**Tethered underwater inspection vehicle (ROV)**

**Who and why**
Inspection contractors, water utilities and harbour teams order it from our catalogue. They look at tanks, dams, hulls and pipes, and sometimes pick things up. Their crews are one or two people with a van.

**Goals**
- Show live video, ahead, straight up and straight down
- Carry its main lights at least 150 mm to the side of the lens, against glare from silt
- Point a tool ahead or at the bottom: level to 75° down, 2 kg at 325 mm from the tilt axis
- Move at 2 knots ahead, and 1 knot sideways and vertically
- Work for an hour at 1 knot with its lights on

**Limits**
- Depth 305 m (1,000 ft), fresh and sea water, IP68
- Passes end-on through a 600 mm round manhole; at most 650 mm long
- At most 25 kg without tether, carried by one person
- Trims neutral and level in fresh and sea water, by hand
- Batteries that may fly: under 100 Wh each
- Batteries change on a wet deck without tools
- Thrusters and tether change without opening the electronics

**Must fit**
- Our 5 mm tether and its reel
- Our 19.2 V chargers

**Business**
- 200 a year
- Parts and assembly at most €9,000; list price about €25,000

**Shop and suppliers**
We have a general machine, sheet and fabrication shop with an electronics bench. Regular suppliers cover castings, mouldings, composites, printed parts, rubber, forgings, circuit boards and coatings.

# The design

**1. What 305 m and 2 knots ask for**

- Sea pressure is 1,025 × 9.81 × 305 = 3.1 MPa.
- Within the size limits I aim at a body 417 wide and 344 high. With a drag coefficient of 1, 2 knots needs 0.5 × 1,000 × 1.03² × 0.143 = 76 N.
- One knot sideways needs about 26 N, and one knot vertically about 32 N.
- The tool asks 2 × 9.81 × 0.325 = 6.4 N m about its tilt axis.

**2. Six equal thrusters, four of them toed in**

Two level thrusters and one vertical one would be cheapest. At 40 N each they give 80 N ahead, with almost nothing left for the tether, and no sideways force. I use four level thrusters at 30° and two vertical ones on the centreline.

- Ahead: 4 × 40 × cos 30° = 139 N. Sideways: 4 × 40 × sin 30° = 80 N. Vertically: 80 N.
- At 45° the force ahead falls to 113 N, and sideways I don't need the gain.
- Ahead or sideways, two level thrusters run backwards, so the blades have elliptical sections that work both ways. Three propellers of each hand balance the torque.

The 40 N comes from a pitch of 44 mm at 3,300 rpm: 2.42 m/s through 6,970 mm² of blade ring gives 1,000 × 0.00697 × 2.42² = 41 N. That is without slip, so it is an upper bound. The motor gives 0.35 N m, or 121 W at that speed.

**3. No rotating seal in the thrusters**

A shaft seal would wear at 3,300 rpm under full pressure. A flooded motor avoids it, but its driver still needs a dry room. I put motor and driver in a dry aluminium pod and turn the propeller through a magnet coupling. The wall between the magnets is acetal, 2 mm thick, so no eddy currents heat it. Its hoop stress is 3.1 × 15 / 2 = 23 MPa. The coupling should slip at about 1.3 N m, an estimate to be tested. A soft pad, squeezed 1.1 mm, takes the driver's heat to the pod.

**4. Weight low, lift high**

Two side plates of 10 mm aluminium are both skids and bumpers, and the level ducts lie inside them. A 10 mm deck and a 4 mm folded bottom plate tie them together. The batteries lie low, the electronics hang in the middle, and the foam lies on top, so the vehicle rights itself.

The foam is cross-linked PVC block of 250 kg/m³. Syntactic foam would go deeper but costs more. The PVC grade is rated for 300 m, 5 m short of the brief. So the blocks have to become syntactic foam rated for at least 305 m, and the trim and the mass have to be worked out again with its density.

The float's skin is 1.2 mm ABS. Carbon laminate would be stiffer, but the routed core already carries the skin, so the cost aim settles it.

**5. Two batteries that come out by hand**

One large pack breaks the 100 Wh limit. Two packs of 6 × 3 iron-phosphate cells give 19.2 V × 4.8 Ah = 92 Wh each. Each has its own tube and slides out aft after one knurled screw, so the electronics stay shut. The tube's 3 mm wall has a hoop stress of 3.1 × 32.5 / 3 = 34 MPa.

Six thrusters at 8 A would draw 48 A, and the packs give 40 A, so the processor scales the throttles.

**6. One dry housing with plugs all round**

The housing is 144 mm across. Its wall is 8.8 mm thick at the ports, enough for their 8 mm threads. Of sixteen ports in two rows, fifteen take underwater plugs and one is blanked. Fixed cable glands would be cheaper, but a thruster change would then open the housing. An acetal dome closes the bottom.

**7. A camera that turns in the nose**

A fixed camera behind a dome can't see straight up and down. The whole head tilts ±110° on a fixed axle, and its cable enters through the hollow axle.

- Need: four rings at about 12 N of friction on a 5 mm radius, or 0.24 N m.
- Drive: 0.3 N m × 51/20 = 0.77 N m, about 0.65 N m after losses, at 20 × 6 / 2.55 = 47° a second.

The main lights sit outside the side plates, 192 mm from the lens.

**8. A screw that holds the tool**

A gear motor on the tilt axis would need a brake and a rotary seal. I use a sealed linear actuator on a 35 mm crank.

- 0.5 N m on a Tr8 × 1.5 screw with friction of 0.13 gives 500 / (0.24 + 0.49) = 690 N. The lead angle is below the friction angle, so the screw locks itself.
- The lever is shortest, 21.8 mm, with the platform 10° up: 15 N m, or 12 N m with a dry thread.
- At 305 m the sea pushes the 12 mm rod in with 350 N. That helps raising and leaves about 7.4 N m for lowering, or 4.4 N m with a dry thread, where the tool's weight helps.

**9. What 200 a year allows**

- **Moulded PA6-GF30:** guards (1,200 a year), ducts (1,200) and propellers (1,200). The numbers pay for tools; the shapes get draft and ribs.
- **Turned and milled 6061:** pods, housing, battery tubes, camera and light bodies, anodised.
- **Laser-cut plate and sheet:** side plates, deck, bottom and tool plates, stainless trim plates. The side plates' pockets and countersinks are cut afterwards.
- **Turned acetal:** cans, dome, rod guide.
- **Routed foam, vacuum-formed ABS:** the float.
- **Bought:** motors, magnets, cells, wet connectors, O-rings, polymer bushes, A4 screws, lead screw. A zinc anode protects the frame and the metals bonded to it.

**10. Cables**

Thruster cables are 4.5 mm and battery cables 7 mm, bent at a little over three diameters. The tether is held by a mesh grip and leaves through a bell mouth that bends it on a radius of 15 mm.

**Order of assembly**

1. Build and leak-test thrusters, camera head, light pods, actuator and batteries.
2. Hang the housing, vertical thrusters and camera on the deck, and glue the lower foam blocks under it.
3. Fit the right side plate, then the bottom plate with its cradles, and the tool platform.
4. Close the frame with the left side plate.
5. Add the actuator, level thrusters, tether fairlead and trim plates.
6. Lay the cables, lower the float over the carrying loop, fit its four knobs, and slide the batteries in.

For service, the knobs free the float, and each thruster unplugs from the housing.

**Check against the brief**

- **Manhole and length:** met. 417 × 344 has a diagonal of 541 mm, under 600; length 576 mm, under 650.
- **Mass:** to be tested. With the PVC foam and all cables I estimate 23.2 kg, or 23.8 kg with the ten plates for the sea, under 25, but syntactic foam may add to it. A rope loop on top carries it.
- **305 m, IP68:** missed. The foam's 300 m rating falls short, and the seals and pressure walls are still to be tested.
- **Speeds:** to be tested. The thrust at standstill exceeds the estimated drag each way, but it falls as the vehicle gains speed, and 2 knots ahead has the least to spare. There the blade sum leaves 4 × 25.8 × cos 30° = 89 N against 76 N, before slip and the tether's drag. Both have to be worked out, and the propeller and motor changed if they take more than the 13 N between.
- **One hour:** to be tested. About 40 W for thrust, 52 W for lamps and camera and up to 19 W for electronics leave 184 / 111 = 1.7 hours.
- **Camera view:** met, ±110° for the ±90° asked.
- **Lights:** met, 192 mm against 150.
- **Tool tilt:** met, 10° up to 87° down, which covers level to 75°. Below the skids it swings only in the water.
- **Tool load:** to be tested. The drive has the torque, but the platform is driven at one end and twists about 1°, and the clamp depends on the tool's foot.
- **Trim in fresh water:** to be tested; with the PVC foam, thirteen plates should bring it within 0.1 kg, level.
- **Trim in the sea:** to be tested. With the PVC foam and thirteen plates it floats about 23.2 × 0.025 = 0.58 kg light. Ten more plates, five front and five rear ones, weigh 5 × 69 + 5 × 60 = 645 g, and steel keeps 87% of its weight in the sea: 0.56 kg. In stacks of five the free places would all be on the right, and filling them would heel it. So five go on each side, and 25 mm thumb screws hold the left stacks of seven and eight. By a rough sum of the parts' masses the vehicle's centre of gravity lies 5 mm ahead of the housing's axis, and that of the ten plates 2 mm ahead of it. Even 20 mm of error there would shift the whole by only 20 × 0.56 / 23.8 = 0.5 mm. The model carries the ten plates; for fresh water they come off by hand, and the same screws hold the rest.
- **Batteries:** met, 92 Wh each of the 100 allowed, changed without tools. To fly, the pack also needs its UN 38.3 test report, which isn't in yet.
- **Thruster and tether change:** met, by plugs.
- **5 mm tether:** met; the grip takes 4 to 6 mm and the bell mouth's bore is 6.5 mm.
- **Reel and live video:** not shown. The reel's connector and the tether's cores have to be matched to the vehicle's plug, and the video link worked out for the tether's full length.
- **19.2 V chargers:** to be tested. The voltage fits. A lead in the box joins them to the battery: one end has the same three-ring plug as the vehicle, with its third ring strapped to minus to switch the pack on, and the other takes the chargers' connector, which is still to be confirmed.
- **€9,000:** not costed. The ABS skin and one thruster design used six times serve it; syntactic foam works against it. Parts and assembly have to be priced before release; the €25,000 list price hangs on that.

The model below still has the PVC blocks. They hold up its release: with them it may not dive to 305 m.

design.py (build123d, millimetres) builds the pieces and their assembly, and ends with product, the parts list, where each made piece names the folder of its shop programs. Its other words: bodies: what moves as one, the first standing still; joins: how the copies of a body hold; joints: a tree, each at 0 in the pose drawn; loops: pins that close a linkage; couples: gears, screws, belts and cables; cables: drawn only; order: each copy with the way it comes from, and how far; show: about six seconds of the product at work; yearly: how many are made in a year; spec: the ratings, loads, sizes and flows of such a product; drives: what moves each axis; tools: tool points with their payload; balances: it walks, flies, swims or balances; unit: two parts of one bought reducer or screw. Part 1 of 4:

FILE: design.py
"""The nose points to -y, the vehicle's left side is +x."""

import functools
import math
from itertools import accumulate

from build123d import *


# Frame
HALF_WIDTH, SIDE_T = 180, 10
INNER = HALF_WIDTH - SIDE_T
DECK_Z, DECK_T, DECK_FRONT, DECK_REAR, DECK_NOTCH = 226, 10, -280, 256, 49
DECK_TOP, DECK_MID = DECK_Z + DECK_T, DECK_Z + DECK_T / 2
NOSE_Y, TAIL_Y, NOSE_Z, NOSE_R = -243, 216, 262, 44
TAIL_NOTCH_R, TAIL_NOTCH_ANGLE = 3, 20
CORNER_BREAK = 1  # radius on the corners of notches that a hand meets
NOTCH_END, NOTCH_R, CAMERA_WAY, CAMERA_SLOT, GROMMET_D = -203, 3, (47, -188), 6.5, 10  # the camera's cable slides through the slot into its hole
SIDE_POCKETS = [(-221, -108), (-75, -33), (-22, 50), (64, 128), (140, 216)]  # from and to, between the holes of the top rail's inner face
SIDE_POCKET_Z, SIDE_POCKET_W, SIDE_POCKET_R, SIDE_POCKET_DEEP = 294.5, 17, 6, 7.5
DECK_SCREWS_Y = [225.5 - 53.5 * k for k in range(8)]
RAIL_W, LIFT_RING_R, HULL_WINDOW_R, FOAM_PLAY, FOAM_LOW = 10, 65, 56, 1.5, 216
BOTTOM_Z, BOTTOM_T, BOTTOM_FRONT, BOTTOM_REAR = 1, 4, -84, 168
BEND_R, TAB_TOP, TAB_W, TABS_Y = 5, 24, 42, (-55, 147)
BOTTOM_SCREWS = [(y + 14 * k, 16) for y in TABS_Y for k in (-1, 0, 1)]
TRIM_T, TRIM_SCREWS, REAR_TRIM_SCREWS = 2, [(-176.5, 48), (-102.5, 23)], [(210, 48), (138, 27)]
TRIM_COUNT, REAR_TRIM_COUNT = {-1: 4, 1: 7}, {-1: 4, 1: 8}  # level and neutral in the sea; fresh water takes 1 and 5 in front, 2 and 5 at the rear
NOSE_SCREWS = [(s * x, y) for s in (-1, 1) for x, y in ((57, -266), (88, -276))]  # accessory mounts under the deck
ANODE_Y, ANODE_D, ANODE_T = 38, 28, 8
LIGHT_CLIP, LIGHT_CLIP_REACH = (143, -199), 7.5
TETHER_X, TETHER_DROP, FAIRLEAD_Y, FAIRLEAD_L, FAIRLEAD_R = 66, 5, 242, 44, 17.5
FAIRLEAD_BORE, FAIRLEAD_FLARE, FAIRLEAD_SLIT, FAIRLEAD_SHANK, FAIRLEAD_FLATS, FAIRLEAD_SCREW = 6.5, 12.5, 4.4, 28, (8, 14), (11, 9)

# Float: rows of x, top, front, rear and the radius of the rear shoulder
FLOAT_ROWS = [(0, 305, -281, 288, 20), (22, 305, -281, 288, 20), (48, 304, -282, 275, 24), (68, 314, -286, 262, 34), (92, 327, -288, 261, 42), (122, 328, -288, 261, 44),
              (152, 324, -288, 260, 44), (166, 318, -286, 257, 42), (168.5, 304, -281, 252, 38)]  # clears the side plates by more than its play on the studs
FLOAT_NOSE_R, FLOAT_DRAFT, SHELL_WALL, BOND_LINE = 52, 2.6, 1.2, 0.3
FLOAT_NOTCH, WELL_R, WELL_LIP, KNOB_LIP, NOTCH_BLEND = 52, 61, 7, 4, 20
KNOBS = [(x, y) for y in (-203, 157) for x in (-95, 95)]
KNOB_D, KNOB_H, KNOB_SEAT, KNOB_FLUTES, FLUTE_D, FLUTE_R = 35, 14, 313.5, 8, 11, 21
HATCH_Y, HATCH_D, NECK_HOLE, STUD_HOLE = 99, 64, 38, 8
KNOB_POCKET = 52
LOOP_Y, LOOP_R, LOOP_TOP, LOOP_SLOT = -27, 80, 342, (172, 10)
SADDLE_Y, SADDLE_T, SADDLE_NOTCH = -158, 25, 106
BELLY_LOW, BELLY_CORNERS = 120, [(35, 69), (56, 90, 8), (56, 120, 8), (23, 143, 8)]
MAST_WAY_Y, MAST_WAY_D, BELLY_WAY_D = 108, 54, 20  # lets an accessory's plug down from the hatch to the ports

# Thrusters; along their own z the guard dome is ahead and the motor pod behind
TOE, DUCT_X, DUCT_Z, DUCT_MID_Y, DUCT_REACH = 30, 103, 157, 17, 187
LIFT_Y, ARM_SCREW_REACH, ARM_SCREW_GAP, ARM_T, ARM_H, ARM_WALL, ARM_SOLE = (-137, 202), 209, 30, 12, 40, 2.4, 4
NUT_PLATE = (11, 9, 4)
DUCT_R, THROAT_R, MOUTH_Z, VANE_Z, NOSE_CONE_Z, DUCT_BACK, DUCT_PILOT, VANES = 58, 53.2, 26, 13, 14.5, -20, 11, 6
GUARD_BACK, GUARD_HUB_T, GUARD_SCREW_R = -26, 4, 56.2
POD_R, POD_FLANGE_R, POD_BORE_R, POD_MOUTH, POD_END, POD_PORT_FLAT, SPOT_FACE, POD_SCREW_R = 21, 25, 18, -38, -111, 18.5, 21, 21.5
MOTOR_FACE, MOTOR_L, MOTOR_SCREW_R, DRIVER_SCREW_R, DRIVER_R = -44, 45, 12.5, 13, 17
CAN_FACE, CAN_FLOOR, CAN_NOSE, CAN_SEAT_R, MAGNET_Z, MAGNET_L, SET_SCREW_Z = -29, 1, 11, 16, -16, 16, -24
POD_STEP_Z, POD_NECK_R = -97.5, 10  # the bore narrows before the spot face, and its step takes the driver's heat
THERMAL_PAD_T, THERMAL_PAD_SPAN = 5, 150  # free thickness, and degrees between the driver's screws
COLLAR_GAP, POD_SCREW_SUNK = 1.5, 0.7  # room behind a swollen propeller that the sea pushes back with its can
PIN_D, PIN_FOOT, PIN_COLLAR, PIN_TIP, PIN_BOSS_Z, WASHER_T, END_FLOAT = 6, 6.5, (12, 1.5), 35, 31, 1, 0.3
PROP_R, PROP_HUB_R, PROP_SKIRT, SKIRT_BORE_R, PROP_WAIST, BLADES, BLADE_Z = 52, 22, -18.6, 19.75, 21, 3, -4
PROP_WEB, PROP_TOP = CAN_NOSE + PIN_COLLAR[1] + END_FLOAT + 1, PIN_BOSS_Z - WASHER_T - END_FLOAT - 1
PROP_BORE, PROP_CORE = 8, 7.4  # reamed and as moulded
PROP_DECK, PROP_FILLET, PROP_ROUND = 10, 1.2, 3.5  # the hub's front face, and the inside and outside radii of its walls' corners
PROP_RIB_R, PROP_RIB_T = 8.2, 2.6  # ribs on the boss: the gate lies on one's end, clear of the bush's flange
PROP_PITCH = 44  # about 40 N of thrust at 3300 rpm, for at most the motor's 0.35 N m
BLADE_ROWS = [(19, 18, 3.8), (36, 20, 2.9), (53, 21, 2.2)]  # radius, chord and thickness

# Electronics housing
HULL_Y, HULL_R, HULL_BORE_R, HULL_SPLIT, HULL_CEILING = 8, 72, 60, 157, 214
DOME_R, DOME_FOOT, DOME_FLOOR, DOME_SCREW_R, DOME_SCREW_Z, DOME_NOTCH, HULL_SCREW_R = 73, 96.5, 106.5, 65, 145, 10, 64
HULL_RECESS = (62.5, 172, 209)  # radius, from and to: the wall is thinner between the rows of tapped holes
PORT_ANGLES, PORT_ROWS, PORT_FLAT, PORT_FLAT_Z = (15, 45, 135, 165, 195, 225, 315, 345), (203, 181), 71.3, 169
BOARD_R, BOARD_T, BOARD_SCREW_R, LEAD_WAY_R, PROBE_R, PRY_SLOT = 48, 1.6, 42, 50.5, 11, (10, 5, 2)
PILLARS = {"Short standoff": 8, "Standoff": 36, "Long standoff": 45}  # the long ones leave room for the power plugs and their wires' bends
SOCKET_R, INLET_R, DROP_R = 33, 28, 46.5  # rings of the boards' sockets and battery inlets, and of the power wires on their way down
THRUSTER_ANGLES, BATTERY_ANGLES = (15, 45, 135, 165, 195, 345), (225, 315)
SOCKET_ANGLES = {"tether": 28, "sonar": 64, "supply": 104, "actuator": 137, "depth sensor": 165, "leak probe": 186, "right light pod": 203, "grabber": 228, "signals": 268,
                 "camera head": 314, "left light pod": 358}
PORT_THREAD_L, PORT_NOSE, PORT_REACH = 8, 15, 26
NECK_TOP, NECK_RING = 301, 18.5
NECK_BORE, NECK_LEAD_IN, COMPASS_STEM, COMPASS_FOOT, COMPASS_SOCKET_X = 9, 0.4, (8.4, 72), (26, 6), 8

# Batteries; their own z runs aft from the front face
BATTERY_X, BATTERY_Z, BATTERY_Y, BATTERY_L, BATTERY_R, BATTERY_SEAT_R = 97, 64, -50, 278, 32.5, 29.8
BATTERY_BORE_R = 29.5  # a wall that buckles at three times the rated depth
CAP_T, CAP_SPIGOT, CAP_FLOOR, CAP_SCREW_Z, VENT_AT, LOCK_AT, KEY_AT = 6, 14, 14.5, 10, (0, -21), (15, 7), (0, -18)
CAP_DISH, CAP_WELL, SOCKET_THREAD, SOCKET_BACK = (14, 11), (12.5, 6.5), 16, 24  # radius and floor of the rear cap's hollow and of the well for the socket
MOUTH_R, MOUTH_L, KEY_DEEP = 30.25, 7, 7  # the screws pass through a mouth that is wider than the free O-ring
CAP_SCREW_ANGLES, CAP_SCREW_SUNK, GRIP_R, GRIP_FLUTES, GRIP_FLUTE_D = (45, 135, 225, 315), 0.2, 13, 6, 7
CRADLE_Y, CRADLE_T, CRADLE_R, CRADLE_SCREW_X, CRADLE_PLAY, CRADLE_LEAD_IN = (-44, 60, 128), 20, 37, 14, 0.25, 3
SOCKET_W, SOCKET_T, SOCKET_TOP, SOCKET_D, SOCKET_LEG = 41, 26, 21, 25, 8
SOCKET_SHOULDER, SOCKET_NECK_TOP, SOCKET_NECK_D = 18, 25, 25
PLUG_PIN, POST_X, POST_D, POST_L = (9, 20), 2.4, 3, 7  # the battery connector's pin and its two solder posts

# Camera head; its own z is the tilt axis and its x the line of sight
BARREL_R, BARREL_BORE_R, BARREL_HALF, BARREL_FLAT = 35.5, 26.5, 36, 32
FLANGE_R, FLANGE_T, DISH_Z, CAP_SCREW_R = 39.5, 9, 5, 30
FACE_L, FACE_W, FACE_T, LAMP_APART, LENS_D, LENS_RING = 71, 31, 4.5, 48, 26, 21.5
FACE_SCREWS = [(s * x, t * 12) for s in (-1, 1) for x in (17.5, 31) for t in (-1, 1)]
WINDOW_D, WINDOW_T, LAMP_RING, LAMP_POCKET, LAMP_DEPTH, LAMP_BOARD_D = 20, 3, 15.5, 13.4, 4, 13
LAMP_BOARD_T = 0.8
CHEEK_T, CHEEK_SCREW_Y, AXLE_FLATS, AXLE_RINGS, AXLE_SHOULDER = 2.5, 32, 6, (33, 37.5), 21.9
AXLE_SEAL_R, STOP_AT, HEAD_DRIVER, DRIVER_Y = 5.08, (0, 18), (22.6, 9.9, 8.9), 15
HEAD_BOARD_R, HEAD_BOARD_ANGLES = (9.7, 25.5), (-36, 112)
HEAD_SOCKETS = {"cable": (14, 0, 10), "driver": (21, -20, 5), "left lamp": (21, 22, 2), "right lamp": (21, 41, 2), "camera": (21, 63, 4), "motor": (21, 92, 6)}  # radius, angle and poles
AXLE_R, JOURNAL_R, JOURNAL_END, AXLE_BORE, AXLE_TIP, TIP_RING, TIP_SEAT_R, OUTLET_Z, OUTLET_L = 7, 6, 29, 4.2, 45.7, 43.8, 5.02, 15.5, 10
GLAND_R, GLAND_L, GLAND_TAIL, GLAND_Z = 10, 33, 41, (41.4, 45.5, 51.7)  # inner faces of the boss and of its tail, and the outer face of both
TIP_PLAY, GLAND_CHAMBER, CABLE_HOLE, CABLE_Z = 0.2, (7, 50.7), 4.2, 48.5
BATH_X, BATH_W, BATH_FLOOR, JACKET_END = (7.5, 30.5), 14, 42.7, 20
TILT_MODULE, SUN_TEETH, PINION_TEETH, TILT_PLATE_Z, TILT_POST_R, TILT_POST_ANGLE = 0.5, 51, 20, -9, 21, 44
TILT_PILOT, TILT_POST_HOLE, MESH_ROOM = 7, 3.2, 0.05  # the motor's reamed seat and the plate's close holes set the gears' centres, which stand a little wide
TILT_CENTRES = TILT_MODULE * (SUN_TEETH + PINION_TEETH) / 2 + MESH_ROOM
MODULE_SEAT, MODULE_HOLE, LENS_SIGHT, LAMP_SIGHT, CAMERA_RANGE = (19, 4), 17, 23, 16, 220
MODULE_L, TILT_MOTOR_D, TILT_MOTOR_L = 12, 16, 35  # the camera's back passes the fixed gear as the barrel slides on

# Light pods; their own z points outboard and their x ahead
LIGHT_T, LIGHT_FLOOR, LIGHT_COVER_T, LIGHT_FLAT, LIGHT_PORT_FLAT, LIGHT_BORE_R, LIGHT_STEP = 24, 5, 3, 40, 43, 29.8, 55
COVER_HOLLOW = (26, -1.5)  # radius and floor
LAMP_ANGLES = [LIGHT_STEP * k for k in (-1.5, -0.5, 0.5, 1.5)]
LIGHT_SCREW_R, LIGHT_MOUNT_R, BEZEL, BEZEL_T, BEZEL_SCREW = 37, 35, (32, 21), 2, 12.5

# Tool platform and its actuator
PIVOT_Y, PIVOT_Z, PLATFORM_RAISED, PLATFORM_UP, PLATFORM_RANGE = -128, 36.5, 5, 10, 97
PIVOT_SEAT, PIVOT_HEAD, PIVOT_SHOULDER, RAIL_T, TOOL_REACH = 10, (13, 4), 8, 2, 325
PLATE_T, PLATE_TOP, PLATE_FRONT, PLATE_REAR, PLATE_RIGHT, PLATE_LEFT, EAR_TOP = 4, -9, -72, 16, -157.5, 168.5, 13
CRANK_R, CRANK_ANGLE, CRANK_T, TONGUE_T, CRANK_SCREWS = 35, 50, 11, 5, [(9, 4), (-15, 4), (-29, 4)]
TOOL_SCREW, STOP_SCREW, RAIL_SCREWS, CLIP_SCREWS = (-47, -62), (-108, -62), [(68, -62), (148, -62)], [(-20, -17), (20, -17)]
RAM_X, RAM_TAIL, RAM_FLANGE_R, RAM_SCREW_R, RAM_FLAT = -160, (164, 66), 20, 17, 14.5
RAM_MOTOR_FACE, RAM_JOINT, RAM_BEARING, RAM_NUT, RAM_NOSE, RAM_LEAD, RAM_PIN_Z = 78, 94, 98, 147, 232, 1.5, 94
RAM_MOTOR_L, MOTOR_PLUG, MOTOR_SOCKET_DEEP = 56, (3.5, 10.5, 5.5), 4
RAM_HOME, SLEEVE_FLANGE, CRANK_BUSH = 2.7, 2, (4, 6)  # the nut meets the stop sleeve 2 degrees above the range
RAM_RELIEF = 0.3  # over the end of the bulkhead's spigot, so that the tube seats on its flange alone
CLINCH_HOLE, DOG_LIP = 5.4, (5, 4)
FOOT_SCREWS, FOOT_TOP, YOKE_SCREWS = [(y, z) for y in (92, 116) for z in (23, 35)], 42, [(RAM_X, y) for y in (104, 128)]
YOKE_T, YOKE_R, YOKE_HALF, YOKE_Y, YOKE_PLATE_T = 2, 3, 17, (98, 134), 3

JACKET, CAMERA_JACKET, TETHER, POWER_JACKET = 4.5, 4, 5, 7  # cables
BATTERY_CORE, POWER_CORE, CORE, HEAD_CORE, BEND = 2.8, 1.6, 1, 0.8, 3.2  # 2.5, 0.75, 0.25 and 0.08 mm2, and the radius of a bend in diameters
PITCH = {2: 0.4, 2.5: 0.45, 3: 0.5, 4: 0.7, 5: 0.8, 6: 1, 10: 1, 12: 1, 16: 1.5, 20: 1}  # M10 and above are fine threads
CLEARANCE = {2: 2.4, 2.5: 2.9, 3: 3.4, 4: 4.5, 5: 5.5, 6: 6.6}
GLAND = {1.5: (1.2, 2), 2.5: (1.95, 3.15)}  # O-ring cord: depth and width of its groove
RING_SUNK = GLAND[1.5][0] - 1.5 / 2  # middle of a face seal below its face
SLIP, BUSH_PLAY = 0.025, 0.025  # radial play of a spigot, and of a plain bush over its nominal bore
COAT = 0.02  # radial room for the anodising of a spigot and its bore, each of which grows by half the coat
DOWN, UP = (Align.CENTER, Align.CENTER, Align.MAX), (Align.CENTER, Align.CENTER, Align.MIN)
X, Y, Z = Vector(1, 0, 0), Vector(0, 1, 0), Vector(0, 0, 1)


def polar(r, angle, z=0):
    return Vector(r * math.cos(math.radians(angle)), r * math.sin(math.radians(angle)), z)


def facing(point, way, across=None):
    """A place whose z axis points out of the work."""
    return Plane(origin=point, z_dir=way, x_dir=across).location


def ring_of(r, count, z, start=0, way=Z):
    return [facing(polar(r, start + 360 * k / count, z), way) for k in range(count)]


def radial(r, angle, z):
    return facing(polar(r, angle, z), polar(1, angle), polar(1, angle + 90))


def bored(d, depth):
    Cylinder(d / 2, depth, align=DOWN, mode=Mode.SUBTRACT)


def drilled(d, depth):
    bored(d, depth)
    with Locations((0, 0, -depth)):
        Cone(0, d / 2, 0.3 * d, align=DOWN, mode=Mode.SUBTRACT)


def tapped(d, depth):
    drilled(d - PITCH[d], depth + 3 * PITCH[d])
    bored(d, depth)


def countersunk(d, depth):
    """Clearance hole for an ISO 10642 screw."""
    bored(CLEARANCE[d], depth)
    Cone(CLEARANCE[d] / 2, 1.12 * d, 1.12 * d - CLEARANCE[d] / 2, align=DOWN, mode=Mode.SUBTRACT)


def ring_groove(ring):
    """Face groove for an O-ring of that bore and a 1.5 cord."""
    depth, width = GLAND[1.5]
    with BuildPart(mode=Mode.PRIVATE) as groove:
        Cylinder((ring + 1.5 + width) / 2, depth, align=DOWN)
        bored(ring + 1.5 - width, depth)
    add(groove.part, mode=Mode.SUBTRACT)


def outline(*corners, plane=Plane.XY):
    """A face through corners (u, v); a third value rounds that corner."""
    with BuildSketch(plane) as face:
        with BuildLine():
            Polyline([c[:2] for c in corners], close=True)
        make_face()
        for u, v, r in (c for c in corners if len(c) > 2):
            fillet(face.vertices().sort_by_distance((u, v, 0))[0], r)
    return face.sketch


def section(*corners):
    """Half section of a turned piece through corners (r, z); a third value is the radius of the arc that arrives there."""
    with BuildSketch(Plane.XZ) as face:
        with BuildLine():
            for a, b in zip(corners, corners[1:] + corners[:1]):
                RadiusArc(a[:2], b[:2], b[2]) if len(b) > 2 else Line(a[:2], b)
        make_face()
    return face.sketch


def gland(bore_r, z, cord=1.5, r=None):
    """Corners of an O-ring groove about z on a spigot for that bore, by rising z."""
    depth, width = GLAND[cord]
    r = r or bore_r - SLIP
    return [(r, z - width / 2), (bore_r - depth, z - width / 2), (bore_r - depth, z + width / 2), (r, z + width / 2)]


def revolved(face):
    with BuildPart() as piece:
        revolve(face, Axis.Z)
    return piece.part


def tube(outer, inner, z0, z1):
    return revolved(section((inner / 2, z0), (outer / 2, z0), (outer / 2, z1), (inner / 2, z1)))


def channel(left, right, floor, top, t, r):
    """Section of a sheet with both ends bent up, in the XZ plane."""
    return outline((left, top), (left, floor, r + t), (right, floor, r + t), (right, top), (right - t, top), (right - t, floor + t, r),
            (left + t, floor + t, r), (left + t, top), plane=Plane.XZ)


# ---------------------------------------------------------------- frame

ARM_SCREWS = [(DUCT_MID_Y + end * ARM_SCREW_REACH, DUCT_Z + k * ARM_SCREW_GAP / 2) for end in (-1, 1) for k in (-1, 1)]
LIGHT_MOUNTS = [(NOSE_Y - p.X, NOSE_Z + p.Y) for p in (polar(LIGHT_MOUNT_R, k * LIGHT_STEP) for k in (0, 2))]  # both above the deck
SKID_SCREWS = [(57, 292), (-82, 292), (55, 240), (-81.5, 240)]
SPARE_HOLES = {  # accessory mounts, by diameter
    6: [(47.5, 231), (-12.5, 231), (-192, 98), (-172, 32), (190.5, 34.5)],
    4.5: [(-177.5, 131.5), (-197.5, 131.5), (-177.5, 81.5), (-197.5, 81.5), (-263, 216)],
    3.4: [(-27.5, 291), (-102, 291), (134, 291), (135, 231), (136, 222), (-85, 222), (-102, 222), (-27.5, 231), (-197.5, 191), (-184.5, 151.5)],
}


@functools.cache
def side_outline():
    middle, sill, head = (NOSE_Y + TAIL_Y) / 2, 238, 282.5
    with BuildSketch() as plate:
        with BuildLine():
            ThreePointArc((-206, 225), (-212, 150), (-193, 22))
            Polyline((-193, 22), (-113, 0), (142, 0), (220, 22))
            ThreePointArc((220, 22), (245.5, 150), (238, 225))
            Line((238, 225), (-206, 225))
        make_face()
        with Locations((middle, NOSE_Z)):
            SlotCenterToCenter(TAIL_Y - NOSE_Y, 2 * NOSE_R)
        with Locations((-263, 219)):
            SlotOverall(20, 14, rotation=90)  # lifting lug
        with BuildLine():
            ThreePointArc((-168, 215.5), (-172, 141), (-160, 54))
            Polyline((-160, 54), (-112, 41), (134, 41), (194, 55))
            ThreePointArc((194, 55), (205, 147), (202, 215.5))
            Line((202, 215.5), (-168, 215.5))
        make_face(mode=Mode.SUBTRACT)
        for y, z, r in ((-193, 22, 22), (220, 22, 22), (-113, 0, 40), (142, 0, 40), (-207, 218, 8), (238, 224, 12), (-168, 215.5, 20), (202, 215.5, 20),
                (-160, 54, 14), (194, 55, 14), (-112, 41, 30), (134, 41, 30)):
            fillet(plate.vertices().sort_by_distance((y, z, 0))[0], r)
        add(outline((middle - 87, head, 4), (middle - 61, sill, 4), (middle + 61, sill, 4), (middle + 87, head, 4)), mode=Mode.SUBTRACT)
        for s in (-1, 1):
            add(outline((middle + s * 99, head, 4), (middle + s * 73, sill, 4), (middle + s * 150, sill, 4), (middle + s * 176, head, 4)), mode=Mode.SUBTRACT)
            add(outline((middle + s * 188, head, 4), (middle + s * 162, sill, 4), (middle + s * 251, sill, 22), (middle + s * 251, head, 22)), mode=Mode.SUBTRACT)
        with Locations(Vector(TAIL_Y, NOSE_Z) + polar(NOSE_R, TAIL_NOTCH_ANGLE)):
            Circle(TAIL_NOTCH_R, mode=Mode.SUBTRACT)
        fillet(plate.vertices().sort_by_distance(Vector(TAIL_Y, NOSE_Z) + polar(NOSE_R, TAIL_NOTCH_ANGLE))[:2], CORNER_BREAK)
    return plate.sketch


def side_pockets(hand):
    with BuildSketch(Plane.XY.offset(-SIDE_T)) as pockets:
        for y0, y1 in SIDE_POCKETS:
            with Locations((hand * (y0 + y1) / 2, SIDE_POCKET_Z)):
                RectangleRounded(y1 - y0, SIDE_POCKET_W, SIDE_POCKET_R)
    return pockets.sketch


def side_plate(hand):
    """Lies flat, outer face up at z = 0; hand is 1 for the left plate and -1 for the right one."""
    def on_face(spots):
        return Locations([(hand * y, z) for y, z in spots])

    with BuildPart() as plate:
        face = side_outline() if hand > 0 else side_outline().mirror(Plane.YZ)
        extrude(face, SIDE_T, dir=-Z)
        extrude(side_pockets(hand), SIDE_POCKET_DEEP, dir=Z, mode=Mode.SUBTRACT)
        with on_face([(y, DECK_MID) for y in DECK_SCREWS_Y] + BOTTOM_SCREWS + ARM_SCREWS + FOOT_SCREWS + SKID_SCREWS):
            countersunk(4, SIDE_T)
        with on_face(TRIM_SCREWS + REAR_TRIM_SCREWS):
            bored(5, SIDE_T)
        for d, spots in SPARE_HOLES.items():
            with on_face(spots):
                bored(d, SIDE_T)
        with on_face([(PIVOT_Y, PIVOT_Z)]):
            bored(*PIVOT_HEAD)
            bored(PIVOT_SEAT, SIDE_T)
        with Locations([facing((hand * y, z, -SIDE_T), -Z) for y, z in LIGHT_MOUNTS]):
            countersunk(4, SIDE_T)
    return plate.part


def make_left_side_plate():
    return side_plate(1)


def make_right_side_plate():
    return side_plate(-1)


HULL_SCREWS = [polar(HULL_SCREW_R, 90 * k) + Y * HULL_Y for k in range(4)]
TETHER_SCREW, LIGHT_CLIP_SCREW = Vector(72, KNOBS[-1][1]), (LIGHT_CLIP[0], LIGHT_CLIP[1] - LIGHT_CLIP_REACH)
FAIRLEAD_SCREWS = [(TETHER_X + s * FAIRLEAD_SCREW[0], FAIRLEAD_Y + FAIRLEAD_SCREW[1]) for s in (-1, 1)]
LIFT_SEATS = [Pos(0, LIFT_Y[0]), Pos(0, LIFT_Y[1]) * Rot(0, 0, 180)]
DECK_BARS = [(DECK_FRONT, 16), (KNOBS[0][1], 14), (LOOP_Y, 20), (KNOBS[-1][1], 14), (DECK_REAR, 16)]  # middle and width
DECK_SPINE = [(DECK_FRONT, LIFT_Y[0], LIFT_RING_R), (LIFT_Y[0], HULL_Y, 20), (HULL_Y, LIFT_Y[1], 40), (KNOBS[-1][1], DECK_REAR, 70),
              (FAIRLEAD_Y - 6, DECK_REAR, 85)]  # from, to and half width


@functools.cache
def deck_windows():
    # The deck is a lattice of rails, bars and rings, and foam fills what they leave open
    with BuildSketch() as windows:
        with Locations((0, (DECK_FRONT + DECK_REAR) / 2)):
            Rectangle(2 * (INNER - RAIL_W), DECK_REAR - DECK_FRONT)
        for y, width in DECK_BARS:
            with Locations((0, y)):
                Rectangle(2 * INNER, width, mode=Mode.SUBTRACT)
        for y0, y1, half in DECK_SPINE:
            with Locations((0, (y0 + y1) / 2)):
                Rectangle(2 * half, y1 - y0, mode=Mode.SUBTRACT)
        for y, r in ((LIFT_Y[0], LIFT_RING_R), (HULL_Y, HULL_R)):
            with Locations((0, y)):
                Circle(r, mode=Mode.SUBTRACT)
        fillet([v for v in windows.vertices() if abs(v.Y - LIFT_Y[0]) > 1], 4)
        with BuildSketch():
            with Locations((0, HULL_Y)):
                Circle(HULL_WINDOW_R)
            split(bisect_by=Plane((0, LOOP_Y + 10, 0), z_dir=Y))
    return windows.sketch


@functools.cache
def deck_outline():
    with BuildSketch() as deck:
        slot = DECK_NOTCH - CAMERA_SLOT
        add(outline((-INNER, DECK_FRONT), (-DECK_NOTCH, DECK_FRONT, 2), (-DECK_NOTCH, NOTCH_END, NOTCH_R), (slot, NOTCH_END, NOTCH_R), (slot, CAMERA_WAY[1]),
                (DECK_NOTCH, CAMERA_WAY[1]), (DECK_NOTCH, DECK_FRONT, 2), (INNER, DECK_FRONT), (INNER, DECK_REAR), (-INNER, DECK_REAR)))
        with Locations((0, LIFT_Y[1])):
            Circle(83)
        with Locations(LIFT_SEATS):
            Circle(THROAT_R - 1, mode=Mode.SUBTRACT)
            with PolarLocations(GUARD_SCREW_R - 2, 3, 60):
                SlotOverall(11, 7, mode=Mode.SUBTRACT)  # room for the guard's screw heads
        with Locations(CAMERA_WAY):
            Circle(GROMMET_D / 2, mode=Mode.SUBTRACT)
        with Locations((0, MAST_WAY_Y)):
            Circle(MAST_WAY_D / 2, mode=Mode.SUBTRACT)
        add(deck_windows(), mode=Mode.SUBTRACT)
    return deck.sketch


def make_deck():
    """Its top face is z = 0. The notch's two faces are milled, since they set how deep the camera axle's seal lies."""
    with BuildPart() as deck:
        extrude(deck_outline(), DECK_T, dir=-Z)
        with Locations([facing((s * INNER, y, -DECK_T / 2), X * s) for s in (-1, 1) for y in DECK_SCREWS_Y]):
            tapped(4, 11)
        with Locations([facing((s * DECK_NOTCH, NOSE_Y + k * CHEEK_SCREW_Y, -DECK_T / 2), X * -s) for s in (-1, 1) for k in (-1, 1)]):
            tapped(3, 8.5)
        with Locations(HULL_SCREWS):
            countersunk(5, DECK_T)
        with Locations(KNOBS):
            bored(6, DECK_T)
        with Locations((-LOOP_R, LOOP_Y), (LOOP_R, LOOP_Y)):
            bored(CLEARANCE[5], DECK_T)
        with Locations(TETHER_SCREW):
            bored(5, DECK_T)
        with Locations(NOSE_SCREWS + FAIRLEAD_SCREWS):
            bored(4, DECK_T)
        with Locations(LIGHT_CLIP_SCREW):
            bored(3, DECK_T)
        with Locations(LIFT_SEATS), PolarLocations(GUARD_SCREW_R, 3):
            bored(3.2, DECK_T)
    return deck.part


def fairlead_section():
    r = FAIRLEAD_BORE / 2
    return section((r, 0), (FAIRLEAD_R, 0), (FAIRLEAD_R, FAIRLEAD_L), (r + FAIRLEAD_FLARE, FAIRLEAD_L), (r, FAIRLEAD_L - FAIRLEAD_FLARE, -FAIRLEAD_FLARE))


def make_tether_fairlead():
    """Bell mouth behind the deck's edge, which bends the tether on three diameters; z runs aft, and the tether snaps in through the slit below."""
    shank, bell = FAIRLEAD_FLATS
    with BuildPart() as fairlead:
        revolve(fairlead_section(), Axis.Z)
        for y, way, length in ((TETHER_DROP, Y, FAIRLEAD_SHANK), (-shank, -Y, FAIRLEAD_SHANK), (-bell, -Y, FAIRLEAD_L)):
            with Locations(facing((0, y, length / 2), way, Z)):
                Box(length, 2 * FAIRLEAD_R, FAIRLEAD_R, align=UP, mode=Mode.SUBTRACT)
        Box(FAIRLEAD_SLIT, FAIRLEAD_R, FAIRLEAD_L, align=(Align.CENTER, Align.MAX, Align.MIN), mode=Mode.SUBTRACT)
        with Locations([facing((s * FAIRLEAD_SCREW[0], -shank, FAIRLEAD_SCREW[1]), -Y) for s in (-1, 1)]):
            bored(CLEARANCE[4], shank + TETHER_DROP)
    return fairlead.part


SOCKET_FEET = [(s * BATTERY_X + k * (SOCKET_W - SOCKET_LEG) / 2, BATTERY_Y - SOCKET_T / 2) for s in (-1, 1) for k in (-1, 1)]
CRADLE_FEET = [(s * BATTERY_X + k * CRADLE_SCREW_X, y + CRADLE_T / 2) for s in (-1, 1) for y in CRADLE_Y for k in (-1, 1)]


def bottom_plan(reach):
    """The plate seen from above, with its four tabs running out to that x."""
    with BuildSketch() as plan:
        with Locations((0, (BOTTOM_FRONT + BOTTOM_REAR) / 2)):
            RectangleRounded(284, BOTTOM_REAR - BOTTOM_FRONT, 6)
        with Locations([(0, y) for y in TABS_Y]):
            Rectangle(2 * reach, TAB_W)
        with Locations((0, -22), (0, 98)):
            RectangleRounded(116, 88, 12, mode=Mode.SUBTRACT)
        with Locations([(s * BATTERY_X, 18) for s in (-1, 1)]):
            RectangleRounded(48, 68, 12, mode=Mode.SUBTRACT)
        with Locations([(s * BATTERY_X, 104) for s in (-1, 1)]):
            RectangleRounded(48, 32, 12, mode=Mode.SUBTRACT)
        with Locations((0, BOTTOM_FRONT + 9)), GridLocations(20, 1, 7, 1):
            Circle(2.75, mode=Mode.SUBTRACT)
    return plan.sketch


def make_bottom_plate():
    with BuildPart() as plate:
        extrude(channel(-INNER, INNER, BOTTOM_Z, TAB_TOP, BOTTOM_T, BEND_R), 200, both=True)
        extrude(bottom_plan(INNER + 1), TAB_TOP + 1, mode=Mode.INTERSECT)
        with Locations([facing((s * INNER, y, z), X * s) for s in (-1, 1) for y, z in BOTTOM_SCREWS]):
            bored(4, BOTTOM_T)
        with Locations([facing((x, y, BOTTOM_Z), -Z) for x, y in SOCKET_FEET + CRADLE_FEET]):
            countersunk(4, BOTTOM_T)
        with Locations((0, ANODE_Y, BOTTOM_Z + BOTTOM_T)):
            bored(4, BOTTOM_T)
    return plate.part


def trim_plate(screws, *corners):
    with BuildPart() as plate:
        extrude(outline(*corners), TRIM_T, dir=Z)
        with Locations([(y, z, TRIM_T) for y, z in screws]):
            bored(CLEARANCE[5], TRIM_T)
    return plate.part


def make_trim_plate():
    return trim_plate(TRIM_SCREWS, (-201, 60, 3), (-191, 23, 16), (-113, 1, 30), (-82, 1, 3), (-82, 40, 3), (-113, 40, 20), (-162, 53, 6), (-166, 60, 3))


def make_rear_trim_plate():
    return trim_plate(REAR_TRIM_SCREWS, (122, 1, 3), (142, 1, 30), (218, 23, 16), (227, 60, 3), (199, 60, 3), (194, 53, 6), (134, 39, 20), (122, 39, 3))


# ---------------------------------------------------------------- float

def float_stations(count=41):
    """The rows mirrored about the centreline, their corners cut smooth, at even steps across the crown, with the slopes of crown and tail."""
    rows = [(-r[0], *r[1:]) for r in FLOAT_ROWS[:0:-1]] + FLOAT_ROWS

    def between(a, b, t):
        return tuple(u + (v - u) * t for u, v in zip(a, b))

    for _ in range(5):
        rows = [rows[0], *(between(a, b, t) for a, b in zip(rows, rows[1:]) for t in (0.25, 0.75)), rows[-1]]
    run = [0, *accumulate(math.dist(a[:2], b[:2]) for a, b in zip(rows, rows[1:]))]
    for k in range(count):
        s = run[-1] * k / (count - 1)
        i = min(sum(v <= s for v in run), len(rows) - 1)
        a, b = rows[i - 1], rows[i]
        yield between(a, b, (s - run[i - 1]) / (run[i] - run[i - 1])), math.atan2(b[1] - a[1], b[0] - a[0]), math.atan2(b[3] - a[3], b[0] - a[0])


@functools.cache
def float_body(wall=0.0, below=0.0):
    """The float's outer shape less a wall, reaching that far below the deck's top."""
    lean, foot, ribs = math.tan(math.radians(FLOAT_DRAFT)), DECK_TOP - below, []
    for (x, top, front, rear, tail_r), slope, sweep_back in float_stations():
        inset = wall * (1 + math.cos(slope)) / 2  # keeps the wall even where nose and tail run into the flanks
        x, top, front, rear = x + wall * math.sin(slope), top - wall * math.cos(slope), front + inset, rear - inset / (math.cos(sweep_back) ** 2 if abs(x) < 100 else 1)

        def spot(y, z, way=0):
            return Vector(x * (1 - lean * (z - DECK_TOP) / INNER), y + way * lean * (z - DECK_TOP), z)

        nose_r, tail_r = FLOAT_NOSE_R - wall, tail_r - wall
        nose = [spot(front, top - nose_r, 1), spot(front, top - 0.45 * nose_r, 1), spot(front + 0.45 * nose_r, top, 1), spot(front + nose_r, top, 1)]
        tail = [spot(rear - tail_r, top, -1), spot(rear - 0.45 * tail_r, top, -1), spot(rear, top - 0.45 * tail_r, -1), spot(rear, top - tail_r, -1)]
        toe, heel = spot(front, foot, 1), spot(rear, foot, -1)
        ribs.append(Wire([Edge.make_line(toe, nose[0]), Edge.make_bezier(*nose), Edge.make_line(nose[-1], tail[0]), Edge.make_bezier(*tail),
                Edge.make_line(tail[-1], heel), Edge.make_line(heel, toe)]))
    flare = wall + lean * (LOOP_TOP - DECK_TOP)
    with BuildSketch(Plane((0, 0, LOOP_TOP), -X, -Z)) as wells:
        with Locations([(0, y) for y in LIFT_Y]):
            Circle(WELL_R + flare)
        with Locations((0, LIFT_Y[0])):
            Rectangle(2 * (FLOAT_NOTCH + flare), 160, align=(Align.CENTER, Align.MAX))  # notch for the camera head
        fillet([v for v in wells.vertices() if LIFT_Y[0] - WELL_R < v.Y < LIFT_Y[0] - 1], NOTCH_BLEND - flare)
    with BuildPart() as form:
        add(Solid.make_loft(ribs))
        extrude(wells.sketch, LOOP_TOP - foot + 1, taper=FLOAT_DRAFT, mode=Mode.SUBTRACT)
        fillet([e for e in form.edges().filter_by(GeomType.BSPLINE) if abs(e.center().X) < WELL_R + 5 and e.bounding_box().max.Z > NOSE_Z + 30 and e.bounding_box().size.X < INNER], WELL_LIP - wall)
    return form.part


@functools.cache
def float_form(wall=0.0, below=0.0):
    """The same with the dishes for the knobs."""
    with BuildPart() as form:
        add(float_body(wall, below))
        with Locations([(x, y, KNOB_SEAT - wall) for x, y in KNOBS]):
            Cone(KNOB_D / 2 + 0.3 + 0.7 * wall, KNOB_D / 2 + 6.3 + 0.7 * wall, 20, align=UP, rotation=(0, 0, 90), mode=Mode.SUBTRACT)
        fillet([e for e in form.edges(Select.LAST).filter_by(GeomType.BSPLINE) if e.bounding_box().min.Z > KNOB_SEAT and e.bounding_box().size.Y < 2 * KNOB_D], KNOB_LIP - wall)
    return form.part


def float_openings():
    with BuildSketch(Plane.XY.offset(DECK_TOP - 2)) as openings:
        with Locations((0, HATCH_Y)):
            Circle(HATCH_D / 2)
        with Locations((0, HULL_Y)):
            Circle(NECK_HOLE / 2)
        with Locations((0, LOOP_Y)):
            SlotOverall(*LOOP_SLOT)
        with Locations(KNOBS):
            Circle(STUD_HOLE / 2)
    return openings.sketch


def make_shell():
    with BuildPart() as shell:
        add(float_form())
        add(float_form(SHELL_WALL, 8), mode=Mode.SUBTRACT)
        extrude(float_openings(), 100, mode=Mode.SUBTRACT)
        split(bisect_by=Plane.XY.offset(DECK_TOP + 0.3))  # the core, not the rim, bears on the deck
    return shell.part


def float_keels():
    """Blocks that hang through the deck's windows; they end flush at the nose, over the lower floats and the housing, and along the light pod's cable."""
    with BuildSketch(Plane.XY.offset(DECK_TOP)) as plan:
        add(offset(deck_windows(), -FOAM_PLAY, mode=Mode.PRIVATE))
        with Locations((0, HULL_Y)):
            Circle(NECK_HOLE / 2 + 1, mode=Mode.SUBTRACT)
    with BuildSketch(Plane.XY.offset(DECK_Z + 0.5)) as flush:
        with Locations((0, KNOBS[0][1])):
            Rectangle(2 * INNER, 200, align=(Align.CENTER, Align.MAX))
        with Locations((0, SADDLE_Y + SADDLE_T / 2)):
            Rectangle(2 * INNER, SADDLE_T + 2 * FOAM_PLAY)
        with Locations((SADDLE_NOTCH, SADDLE_Y)):
            Rectangle(18, 2 * (LOOP_Y - SADDLE_Y))
        with Locations((0, HULL_Y)):
            Circle(HULL_WINDOW_R)
        add(offset(belly_outline(), FOAM_PLAY, mode=Mode.PRIVATE))
    with BuildPart() as keels:
        for block in plan.sketch.faces():
            extrude(block, DECK_TOP - FOAM_LOW, dir=-Z)
        for room in flush.sketch.faces():
            extrude(room, DECK_TOP - FOAM_LOW, dir=-Z, mode=Mode.SUBTRACT)
    return keels.part

def float_core(side):
    with BuildPart() as core:
        add(float_body(SHELL_WALL + BOND_LINE))
        with Locations([(x, y, KNOB_SEAT - SHELL_WALL) for x, y in KNOBS]):
            Cylinder(KNOB_POCKET / 2, 20, align=UP, mode=Mode.SUBTRACT)  # the shell's dishes bear on these floors, which set the bond line
        extrude(float_openings(), 100, mode=Mode.SUBTRACT)
        add(float_keels())
        split(bisect_by=Plane.YZ, keep=Keep.TOP if side > 0 else Keep.BOTTOM)
    return core.part


def make_left_float_core():
    return float_core(1)


def make_right_float_core():
    return float_core(-1)


def duct_place(side, end):
    """A level thruster; side is 1 on the left, end is 1 aft."""
    way = Vector(-side * math.sin(math.radians(TOE)), end * math.cos(math.radians(TOE)))
    return facing((side * DUCT_X, DUCT_MID_Y + end * DUCT_REACH, DUCT_Z), way, Z.cross(way))


def saddle_outline():
    with BuildSketch() as block:
        add(outline((52, 199, 1), (INNER - 1, 199, 1), (INNER - 1, DECK_Z), (52, DECK_Z)))
        with Locations((106, 157)):
            Circle(61.5, mode=Mode.SUBTRACT)
        with Locations((SADDLE_NOTCH, DECK_Z)):
            RectangleRounded(6, 10.4, 2.9, mode=Mode.SUBTRACT)  # cable way, open to the deck's window until the float is on
    return block.sketch


def make_saddle_float():
    """Foam block under the deck, arched over a front duct."""
    with BuildPart() as block:
        extrude(saddle_outline(), SADDLE_T, dir=Z)
    return block.part


def belly_outline():
    with BuildSketch() as block:
        add(outline(*BELLY_CORNERS, *((-x, *rest) for x, *rest in BELLY_CORNERS[::-1])))
        with Locations((0, HULL_Y)):
            Circle(HULL_R + FOAM_PLAY, mode=Mode.SUBTRACT)
    return block.sketch


def make_belly_float():
    """Foam block under the deck, between the housing and the rear thrusters; z = 0 is its top."""
    with BuildPart() as block:
        extrude(belly_outline(), DECK_Z - BELLY_LOW, dir=-Z)
        with Locations((0, MAST_WAY_Y)):
            bored(BELLY_WAY_D, DECK_Z - BELLY_LOW)
    return block.part


def knob_section():
    r = KNOB_D / 2
    return section((3, 0), (r - 1, 0), (r, 1), (r, KNOB_H - 1), (r - 1, KNOB_H), (3, KNOB_H))


def make_float_knob():
    with BuildPart() as knob:
        revolve(knob_section(), Axis.Z)
        with Locations((0, 0, KNOB_H)), PolarLocations(FLUTE_R, KNOB_FLUTES):
            bored(FLUTE_D, KNOB_H)
    return knob.part


def make_carrying_loop():
    """Coated wire rope with a swaged M5 stud at each end; z = 0 is the deck's top."""
    rise = LOOP_TOP - DECK_TOP - LOOP_R
    with BuildPart() as loop:
        with BuildLine(Plane.XZ) as rope:
            Line((-LOOP_R, 0), (-LOOP_R, rise))
            ThreePointArc((-LOOP_R, rise), (0, rise + LOOP_R), (LOOP_R, rise))
            Line((LOOP_R, rise), (LOOP_R, 0))
        with BuildSketch(Plane.XY.shift_origin((-LOOP_R, 0, 0))):
            Circle(2)
        sweep(path=rope.wire())
        with Locations((-LOOP_R, 0), (LOOP_R, 0)):
            Cylinder(4, 20, align=UP)
            Cylinder(2.5, 17, align=DOWN)
    return loop.part


# ---------------------------------------------------------------- thruster

DRAFT = math.tan(math.radians(0.8))
ARM_FACES = [duct_place(1, -1).inverse() * facing((INNER, y, z), X, Y) for y, z in ARM_SCREWS[:2]]


def arm_outline(wall=0, sole=0):
    """The foot that runs from the duct to the side plate, seen from above; less its walls and its sole, the hollow in it."""
    def seen(x, y):
        p = (duct_place(1, -1).inverse() * Pos(x, y, DUCT_Z)).position
        return p.X, p.Z

    front, back, step = DUCT_MID_Y - ARM_SCREW_REACH - 9 + wall, DUCT_BACK + wall, INNER - ARM_T + wall
    (x, z), root = seen(INNER - sole, front), seen(145, front + 3)
    heel = x + (back - z) * math.tan(math.radians(TOE))
    return outline((root[0], back), (heel, back), (x, z), seen(step, front), seen(step, front + 3), root, plane=Plane.XZ)


def arm_pocket(side):
    """Cores out the foot from above or below, up to its middle rib."""
    with BuildPart() as pocket:
        extrude(Pos(0, side * ARM_H / 2) * arm_outline(ARM_WALL, ARM_SOLE), ARM_H / 2 - 1.5, dir=Y * -side, taper=0.7)
    return pocket.part


def duct(armed):
    with BuildPart() as shroud:
        revolve(section((0, DUCT_BACK), (DUCT_R, DUCT_BACK), (DUCT_R - 0.2, -8), (56, MOUTH_Z - 1.2), (53.8, MOUTH_Z - 1.2, -1.15), (0, MOUTH_Z - 1.2)), Axis.Z)
        with Locations(ring_of(GUARD_SCREW_R, VANES, DUCT_BACK)):
            Cone(3, 2.6, 14, align=UP)
        if armed:
            with BuildPart():
                extrude(arm_outline(), ARM_H, both=True)
                extrude(outline((-ARM_H / 2, DUCT_BACK), (ARM_H / 2, DUCT_BACK), (ARM_H / 2 - 0.5, 10), (0.5 - ARM_H / 2, 10), plane=Plane.YZ), 80, mode=Mode.INTERSECT)
                add([arm_pocket(-1), arm_pocket(1)], mode=Mode.SUBTRACT)
        revolve(section((0, DUCT_BACK), (THROAT_R + 0.45, DUCT_BACK), (THROAT_R, VANE_Z), (53.8, MOUTH_Z - 1.2), (0, MOUTH_Z - 1.2)), Axis.Z, mode=Mode.SUBTRACT)
        revolve(section((21, VANE_Z), (23.5, VANE_Z), (23.5, NOSE_CONE_Z), (0, NOSE_CONE_Z + 23.5, -23.5), (0, NOSE_CONE_Z + 21), (21, NOSE_CONE_Z, 21)), Axis.Z)
        socket, floor = PIN_D / 2 + 0.1, PIN_TIP + 0.5  # takes the tip of the propeller's pin
        revolve(section((socket + 0.4, PIN_BOSS_Z), (6, PIN_BOSS_Z), (6.2, floor + 0.5), (0, floor + 0.5), (0, floor), (socket, floor), (socket, PIN_BOSS_Z + 0.6)), Axis.Z)
        with BuildPart(mode=Mode.PRIVATE) as vane:
            extrude(outline((-1.2, VANE_Z), (1.2, VANE_Z), (1, MOUTH_Z - 1.5), (-1, MOUTH_Z - 1.5), plane=Plane.YZ), 54.5)
            with Locations((0, 0, NOSE_CONE_Z)):
                Sphere(22.2, rotation=(0, 0, 30), mode=Mode.SUBTRACT)
        with PolarLocations(0, VANES):
            add(vane.part)
        with Locations(ring_of(GUARD_SCREW_R, VANES, DUCT_BACK, way=-Z)):
            bored(2.3, DUCT_PILOT)
    return shroud.part


def make_side_duct():
    with BuildPart() as shroud:
        add(duct(True))
        with Locations(ARM_FACES):
            bored(CLEARANCE[4], ARM_SOLE + 1)
    return shroud.part


def make_nut_plate():
    """Lies behind the sole of a duct's foot, whose walls keep it from turning."""
    with BuildPart() as plate:
        with BuildSketch():
            RectangleRounded(*NUT_PLATE[:2], 1)
        extrude(amount=-NUT_PLATE[2])
        bored(4, NUT_PLATE[2])
    return plate.part


def make_lift_duct():
    return duct(False)


def make_guard():
    rim, hub = DUCT_BACK - GUARD_BACK, GUARD_HUB_T
    with BuildPart() as guard:
        for inner, outer, high in ((THROAT_R + 0.4, DUCT_R + 0.1, rim), (15.25, POD_FLANGE_R, hub)):
            revolve(section((inner, GUARD_BACK), (outer, GUARD_BACK), (outer - high * DRAFT, GUARD_BACK + high), (inner + high * DRAFT, GUARD_BACK + high)), Axis.Z)
        # A propeller whose bushes have worn runs on this collar before its magnets can touch the can
        inner, outer, top = 15.25 + hub * DRAFT, SKIRT_BORE_R - 0.5, MAGNET_Z - COLLAR_GAP
        revolve(section((inner, GUARD_BACK + hub), (outer, GUARD_BACK + hub), (outer - 0.07, top), (inner + 0.07, top)), Axis.Z)
        with Locations(ring_of(POD_SCREW_R, 3, top, 30)):
            Cone(2.55, 2.65, top - GUARD_BACK - hub + POD_SCREW_SUNK, align=DOWN, mode=Mode.SUBTRACT)
        with BuildSketch(Plane.XY.offset(GUARD_BACK)):
            with PolarLocations(39, VANES):
                Rectangle(32, 3.5)
        extrude(amount=rim, taper=1)
        with Locations(ring_of(GUARD_SCREW_R, VANES, GUARD_BACK)):
            Cone(3.2, 3.1, rim, align=UP)
        with Locations(ring_of(GUARD_SCREW_R, VANES, DUCT_BACK)):
            bored(3.1, rim)
        with Locations(ring_of(POD_SCREW_R, 3, DUCT_BACK, 30)):
            bored(CLEARANCE[2.5], rim)
    return guard.part


def blade_angle(r):
    return math.degrees(math.atan(PROP_PITCH / (2 * math.pi * r)))


@functools.cache
def moulded_propeller():
    with BuildPart() as blade:
        for r, chord, thick in BLADE_ROWS:
            with BuildSketch(Plane(origin=(r, 0, BLADE_Z), x_dir=Y, z_dir=X)):
                Ellipse(chord / 2, thick / 2, rotation=blade_angle(r))
        loft()
        Cylinder(PROP_R, 60, rotation=(0, 0, 180), mode=Mode.INTERSECT)
        Cylinder(PROP_HUB_R - 1, 60, rotation=(0, 0, 180), mode=Mode.SUBTRACT)
    web, skirt, seat = PROP_WEB, PROP_SKIRT, MAGNET_Z + MAGNET_L
    with BuildPart() as prop:
        revolve(outline((SKIRT_BORE_R, skirt), (PROP_HUB_R - 0.25, skirt), (PROP_HUB_R, BLADE_Z), (PROP_HUB_R - 0.25, PROP_DECK, PROP_ROUND), (10.7, PROP_DECK, PROP_FILLET),
                        (10.5, web + 2.6, 2), (7, web + 2.6, PROP_FILLET), (6.8, PROP_TOP), (PROP_CORE / 2 + 0.06, PROP_TOP), (PROP_CORE / 2, PROP_WAIST), (PROP_CORE / 2 + 0.06, web),
                        (7.8, web, PROP_FILLET), (8, 7.2, PROP_ROUND), (18.5, 7.2, PROP_FILLET), (18.7, seat), (19.55, seat), plane=Plane.XZ), Axis.Z)
        with BuildSketch(Plane.XY.offset(PROP_TOP)):
            with PolarLocations(PROP_RIB_R - PROP_RIB_T / 2, BLADES, 90):
                SlotCenterToCenter(PROP_RIB_T, PROP_RIB_T)
        extrude(amount=web + 1 - PROP_TOP, taper=-1)
        with PolarLocations(0, BLADES, 30):
            add(blade.part)
    return prop.part


def make_right_hand_propeller():
    """Its two bushes are pressed in, and their flanges lie captive between the pin's collar and the thrust washer."""
    with BuildPart() as prop:
        add(moulded_propeller())
        with Locations((0, 0, PROP_TOP)):
            bored(PROP_BORE, PROP_TOP)
    return prop.part


def make_left_hand_propeller():
    with BuildPart() as prop:
        mirror(make_right_hand_propeller(), Plane.YZ)
    return prop.part


def pod_section():
    return section((0, POD_END - POD_R), (POD_R, POD_END, -POD_R), (POD_R, POD_MOUTH - 18), (POD_FLANGE_R, POD_MOUTH - 12), (POD_FLANGE_R, POD_MOUTH - 0.3),
            (POD_FLANGE_R - 0.3, POD_MOUTH),
                   (POD_BORE_R + 0.4, POD_MOUTH), (POD_BORE_R, POD_MOUTH - 1), (POD_BORE_R, POD_STEP_Z), (POD_NECK_R + 0.5, POD_STEP_Z),
                   (POD_NECK_R, POD_STEP_Z - 0.5), (POD_NECK_R, POD_END - 8), (0, POD_END - 14))


def make_thruster_pod():
    with BuildPart() as pod:
        revolve(pod_section(), Axis.Z)
        with Locations(ring_of(POD_SCREW_R, 3, POD_MOUTH, 30)):
            tapped(2.5, 10 + POD_SCREW_SUNK)
        with Locations(radial(POD_PORT_FLAT, 90, POD_END)):
            Cylinder(SPOT_FACE / 2, 5, align=UP, mode=Mode.SUBTRACT)
            bored(10, 11)
    return pod.part


def motor_plate_section():
    # Carries the motor and closes the pod
    r = POD_BORE_R - SLIP - COAT
    return section((6.55, MOTOR_FACE), (r - 0.4, MOTOR_FACE), (r, MOTOR_FACE + 0.6), *gland(POD_BORE_R, POD_MOUTH - 3, r=r), (r, POD_MOUTH),
            (POD_FLANGE_R, POD_MOUTH), (POD_FLANGE_R, CAN_FACE),
                   (CAN_SEAT_R + 0.4, CAN_FACE), (CAN_SEAT_R, CAN_FACE - 0.8), (CAN_SEAT_R, POD_MOUTH), (6.55, POD_MOUTH))


def make_motor_plate():
    with BuildPart() as plate:
        revolve(motor_plate_section(), Axis.Z)
        with Locations(ring_of(POD_SCREW_R, 3, CAN_FACE, 30)):
            bored(CLEARANCE[2.5], CAN_FACE - POD_MOUTH)
        with Locations(ring_of(MOTOR_SCREW_R, 2, POD_MOUTH)):
            bored(CLEARANCE[3], POD_MOUTH - MOTOR_FACE)
    return plate.part


def can_section():
    # The pressure wall between the dry and the wet magnets
    r = CAN_SEAT_R - 2 * SLIP
    return section((13, CAN_FACE - 5.5), (r - 0.4, CAN_FACE - 5.5), (r, CAN_FACE - 5), *gland(CAN_SEAT_R, CAN_FACE - 2.8, r=r), (r, CAN_FACE),
            (POD_FLANGE_R, CAN_FACE), (POD_FLANGE_R, GUARD_BACK),
                   (15, GUARD_BACK), (15, 5.5), (14.5, 6), (7, 6), (7, CAN_NOSE), (0, CAN_NOSE), (0, CAN_FLOOR), (13, CAN_FLOOR))


def make_separating_can():
    with BuildPart() as can:
        revolve(can_section(), Axis.Z)
        with Locations(ring_of(POD_SCREW_R, 3, GUARD_BACK, 30)):
            bored(CLEARANCE[2.5], GUARD_BACK - CAN_FACE)
        with Locations((0, 0, CAN_NOSE)):
            bored(PIN_D, PIN_FOOT + 0.2)
    return can.part


def pin_section():
    # Its knurled foot is pressed into the can and its tip lies in the duct's nose cone, so it can neither turn nor come out
    foot, r, collar, seat = PIN_D / 2 + 0.03, PIN_D / 2 - 0.015, PIN_COLLAR[0] / 2, CAN_NOSE + PIN_COLLAR[1]
    return section((0, CAN_NOSE - PIN_FOOT), (foot - 0.4, CAN_NOSE - PIN_FOOT), (foot, CAN_NOSE - PIN_FOOT + 0.7), (foot, CAN_NOSE), (collar, CAN_NOSE), (collar, seat),
                   (r, seat), (r, PIN_TIP - 0.8), (r - 0.5, PIN_TIP), (0, PIN_TIP))


def make_propeller_pin():
    return revolved(pin_section())


def carrier_section():
    # Back iron of the dry magnets
    end = MAGNET_Z + MAGNET_L
    return section((2.5, -35), (6.5, -35), (7, -34.5), (7, MAGNET_Z - 2), (10, MAGNET_Z - 2), (10, MAGNET_Z), (8.97, MAGNET_Z), (8.97, end - 0.5), (8.47, end), (2.5, end))


def make_magnet_carrier():
    with BuildPart() as carrier:
        revolve(carrier_section(), Axis.Z)
        with Locations(radial(7, 0, SET_SCREW_Z)):
            bored(3, 7)
    return carrier.part


def round_board(r, screws, d):
    with BuildPart() as board:
        Cylinder(r, BOARD_T, align=UP)
        with Locations([p + Z * BOARD_T for p in screws]):
            bored(d, BOARD_T)
    return board.part


DRIVER_SCREWS, DRIVER_HOLE = [polar(DRIVER_SCREW_R, a) for a in (0, 180)], 2.7
COIL_R, PHASE_PADS = 9, [polar(11.4, a) for a in (245, 290, 335)]
CORE_PADS, WIRE_HOLE = [polar(COIL_R, a) for a in (150, 90, 30)], 1.6  # ground, signal and supply
BOARD_SCREWS, BOARD_HOLE = [polar(BOARD_SCREW_R, a) for a in (90, 210, 330)], 3.2


def make_thruster_board():
    with BuildPart() as board:
        add(round_board(DRIVER_R, DRIVER_SCREWS, DRIVER_HOLE))
        with Locations([(p.X, p.Y) for p in (*PHASE_PADS, *CORE_PADS[::2])]):
            Hole(WIRE_HOLE / 2)
    return board.part


def make_thermal_pad():
    # Sticks on the driver's transistors and shunt, and the pod's step squeezes it as the pod closes
    with BuildPart() as pad:
        with BuildSketch() as sector:
            Circle(DRIVER_R)
            Circle(POD_NECK_R + 0.5, mode=Mode.SUBTRACT)
            add(outline((0, 0), *(tuple(polar(2 * DRIVER_R, 270 + k * THERMAL_PAD_SPAN / 2))[:2] for k in (-1, 0, 1))), mode=Mode.INTERSECT)
            fillet(sector.vertices(), 1)
        extrude(amount=THERMAL_PAD_T)
    return pad.part


def make_thruster_motor():
    # Stator and case, with two pillars for the driver
    back = MOTOR_FACE - MOTOR_L
    with BuildPart() as motor:
        revolve(section((0, back), (16.5, back), (17.5, back + 1), (17.5, MOTOR_FACE - 0.5), (17, MOTOR_FACE), (6.5, MOTOR_FACE), (6.5, MOTOR_FACE + 2),
                (2.53, MOTOR_FACE + 2), (2.53, MOTOR_FACE - 5),
                        (9.5, MOTOR_FACE - 5), (9.5, back + 7), (2.53, back + 7), (2.53, back + 2), (0, back + 2)), Axis.Z)
        with Locations(ring_of(MOTOR_SCREW_R, 2, MOTOR_FACE)):
            bored(3, 5)
        with Locations(ring_of(DRIVER_SCREW_R, 2, back - 3, way=-Z)):
            Cylinder(2.5, 3.5, align=DOWN)
            bored(2.5, 6)
    return motor.part


def make_thruster_rotor():
    back = MOTOR_FACE - MOTOR_L
    with BuildPart() as rotor:
        revolve(section((0, back + 2.1), (2.49, back + 2.1), (2.49, back + 7.1), (9, back + 7.1), (9, MOTOR_FACE - 5.1), (2.49, MOTOR_FACE - 5.1),
                (2.49, MOTOR_FACE + 30), (0, MOTOR_FACE + 30)), Axis.Z)
        with Locations((2, 0, MOTOR_FACE + 14)):
            Box(2, 6, 20, align=(Align.MIN, Align.CENTER, Align.MIN), mode=Mode.SUBTRACT)
    return rotor.part


# ---------------------------------------------------------------- electronics housing

PORTS = [radial(PORT_FLAT, a, z) for z in PORT_ROWS for a in PORT_ANGLES]
PORT_USES = ["Signal", "Thruster", "Thruster", "Thruster", "Thruster", "Power", "Power", "Signal",  # upper row: tether, four thrusters, both batteries, left light pod
             "Thruster", "Signal", "Signal", None, "Signal", "Signal", "Signal", "Thruster"]  # lower row: thruster, sonar, actuator, spare, right light pod, grabber, camera, thruster
PRY_ANGLES = (30, 210)
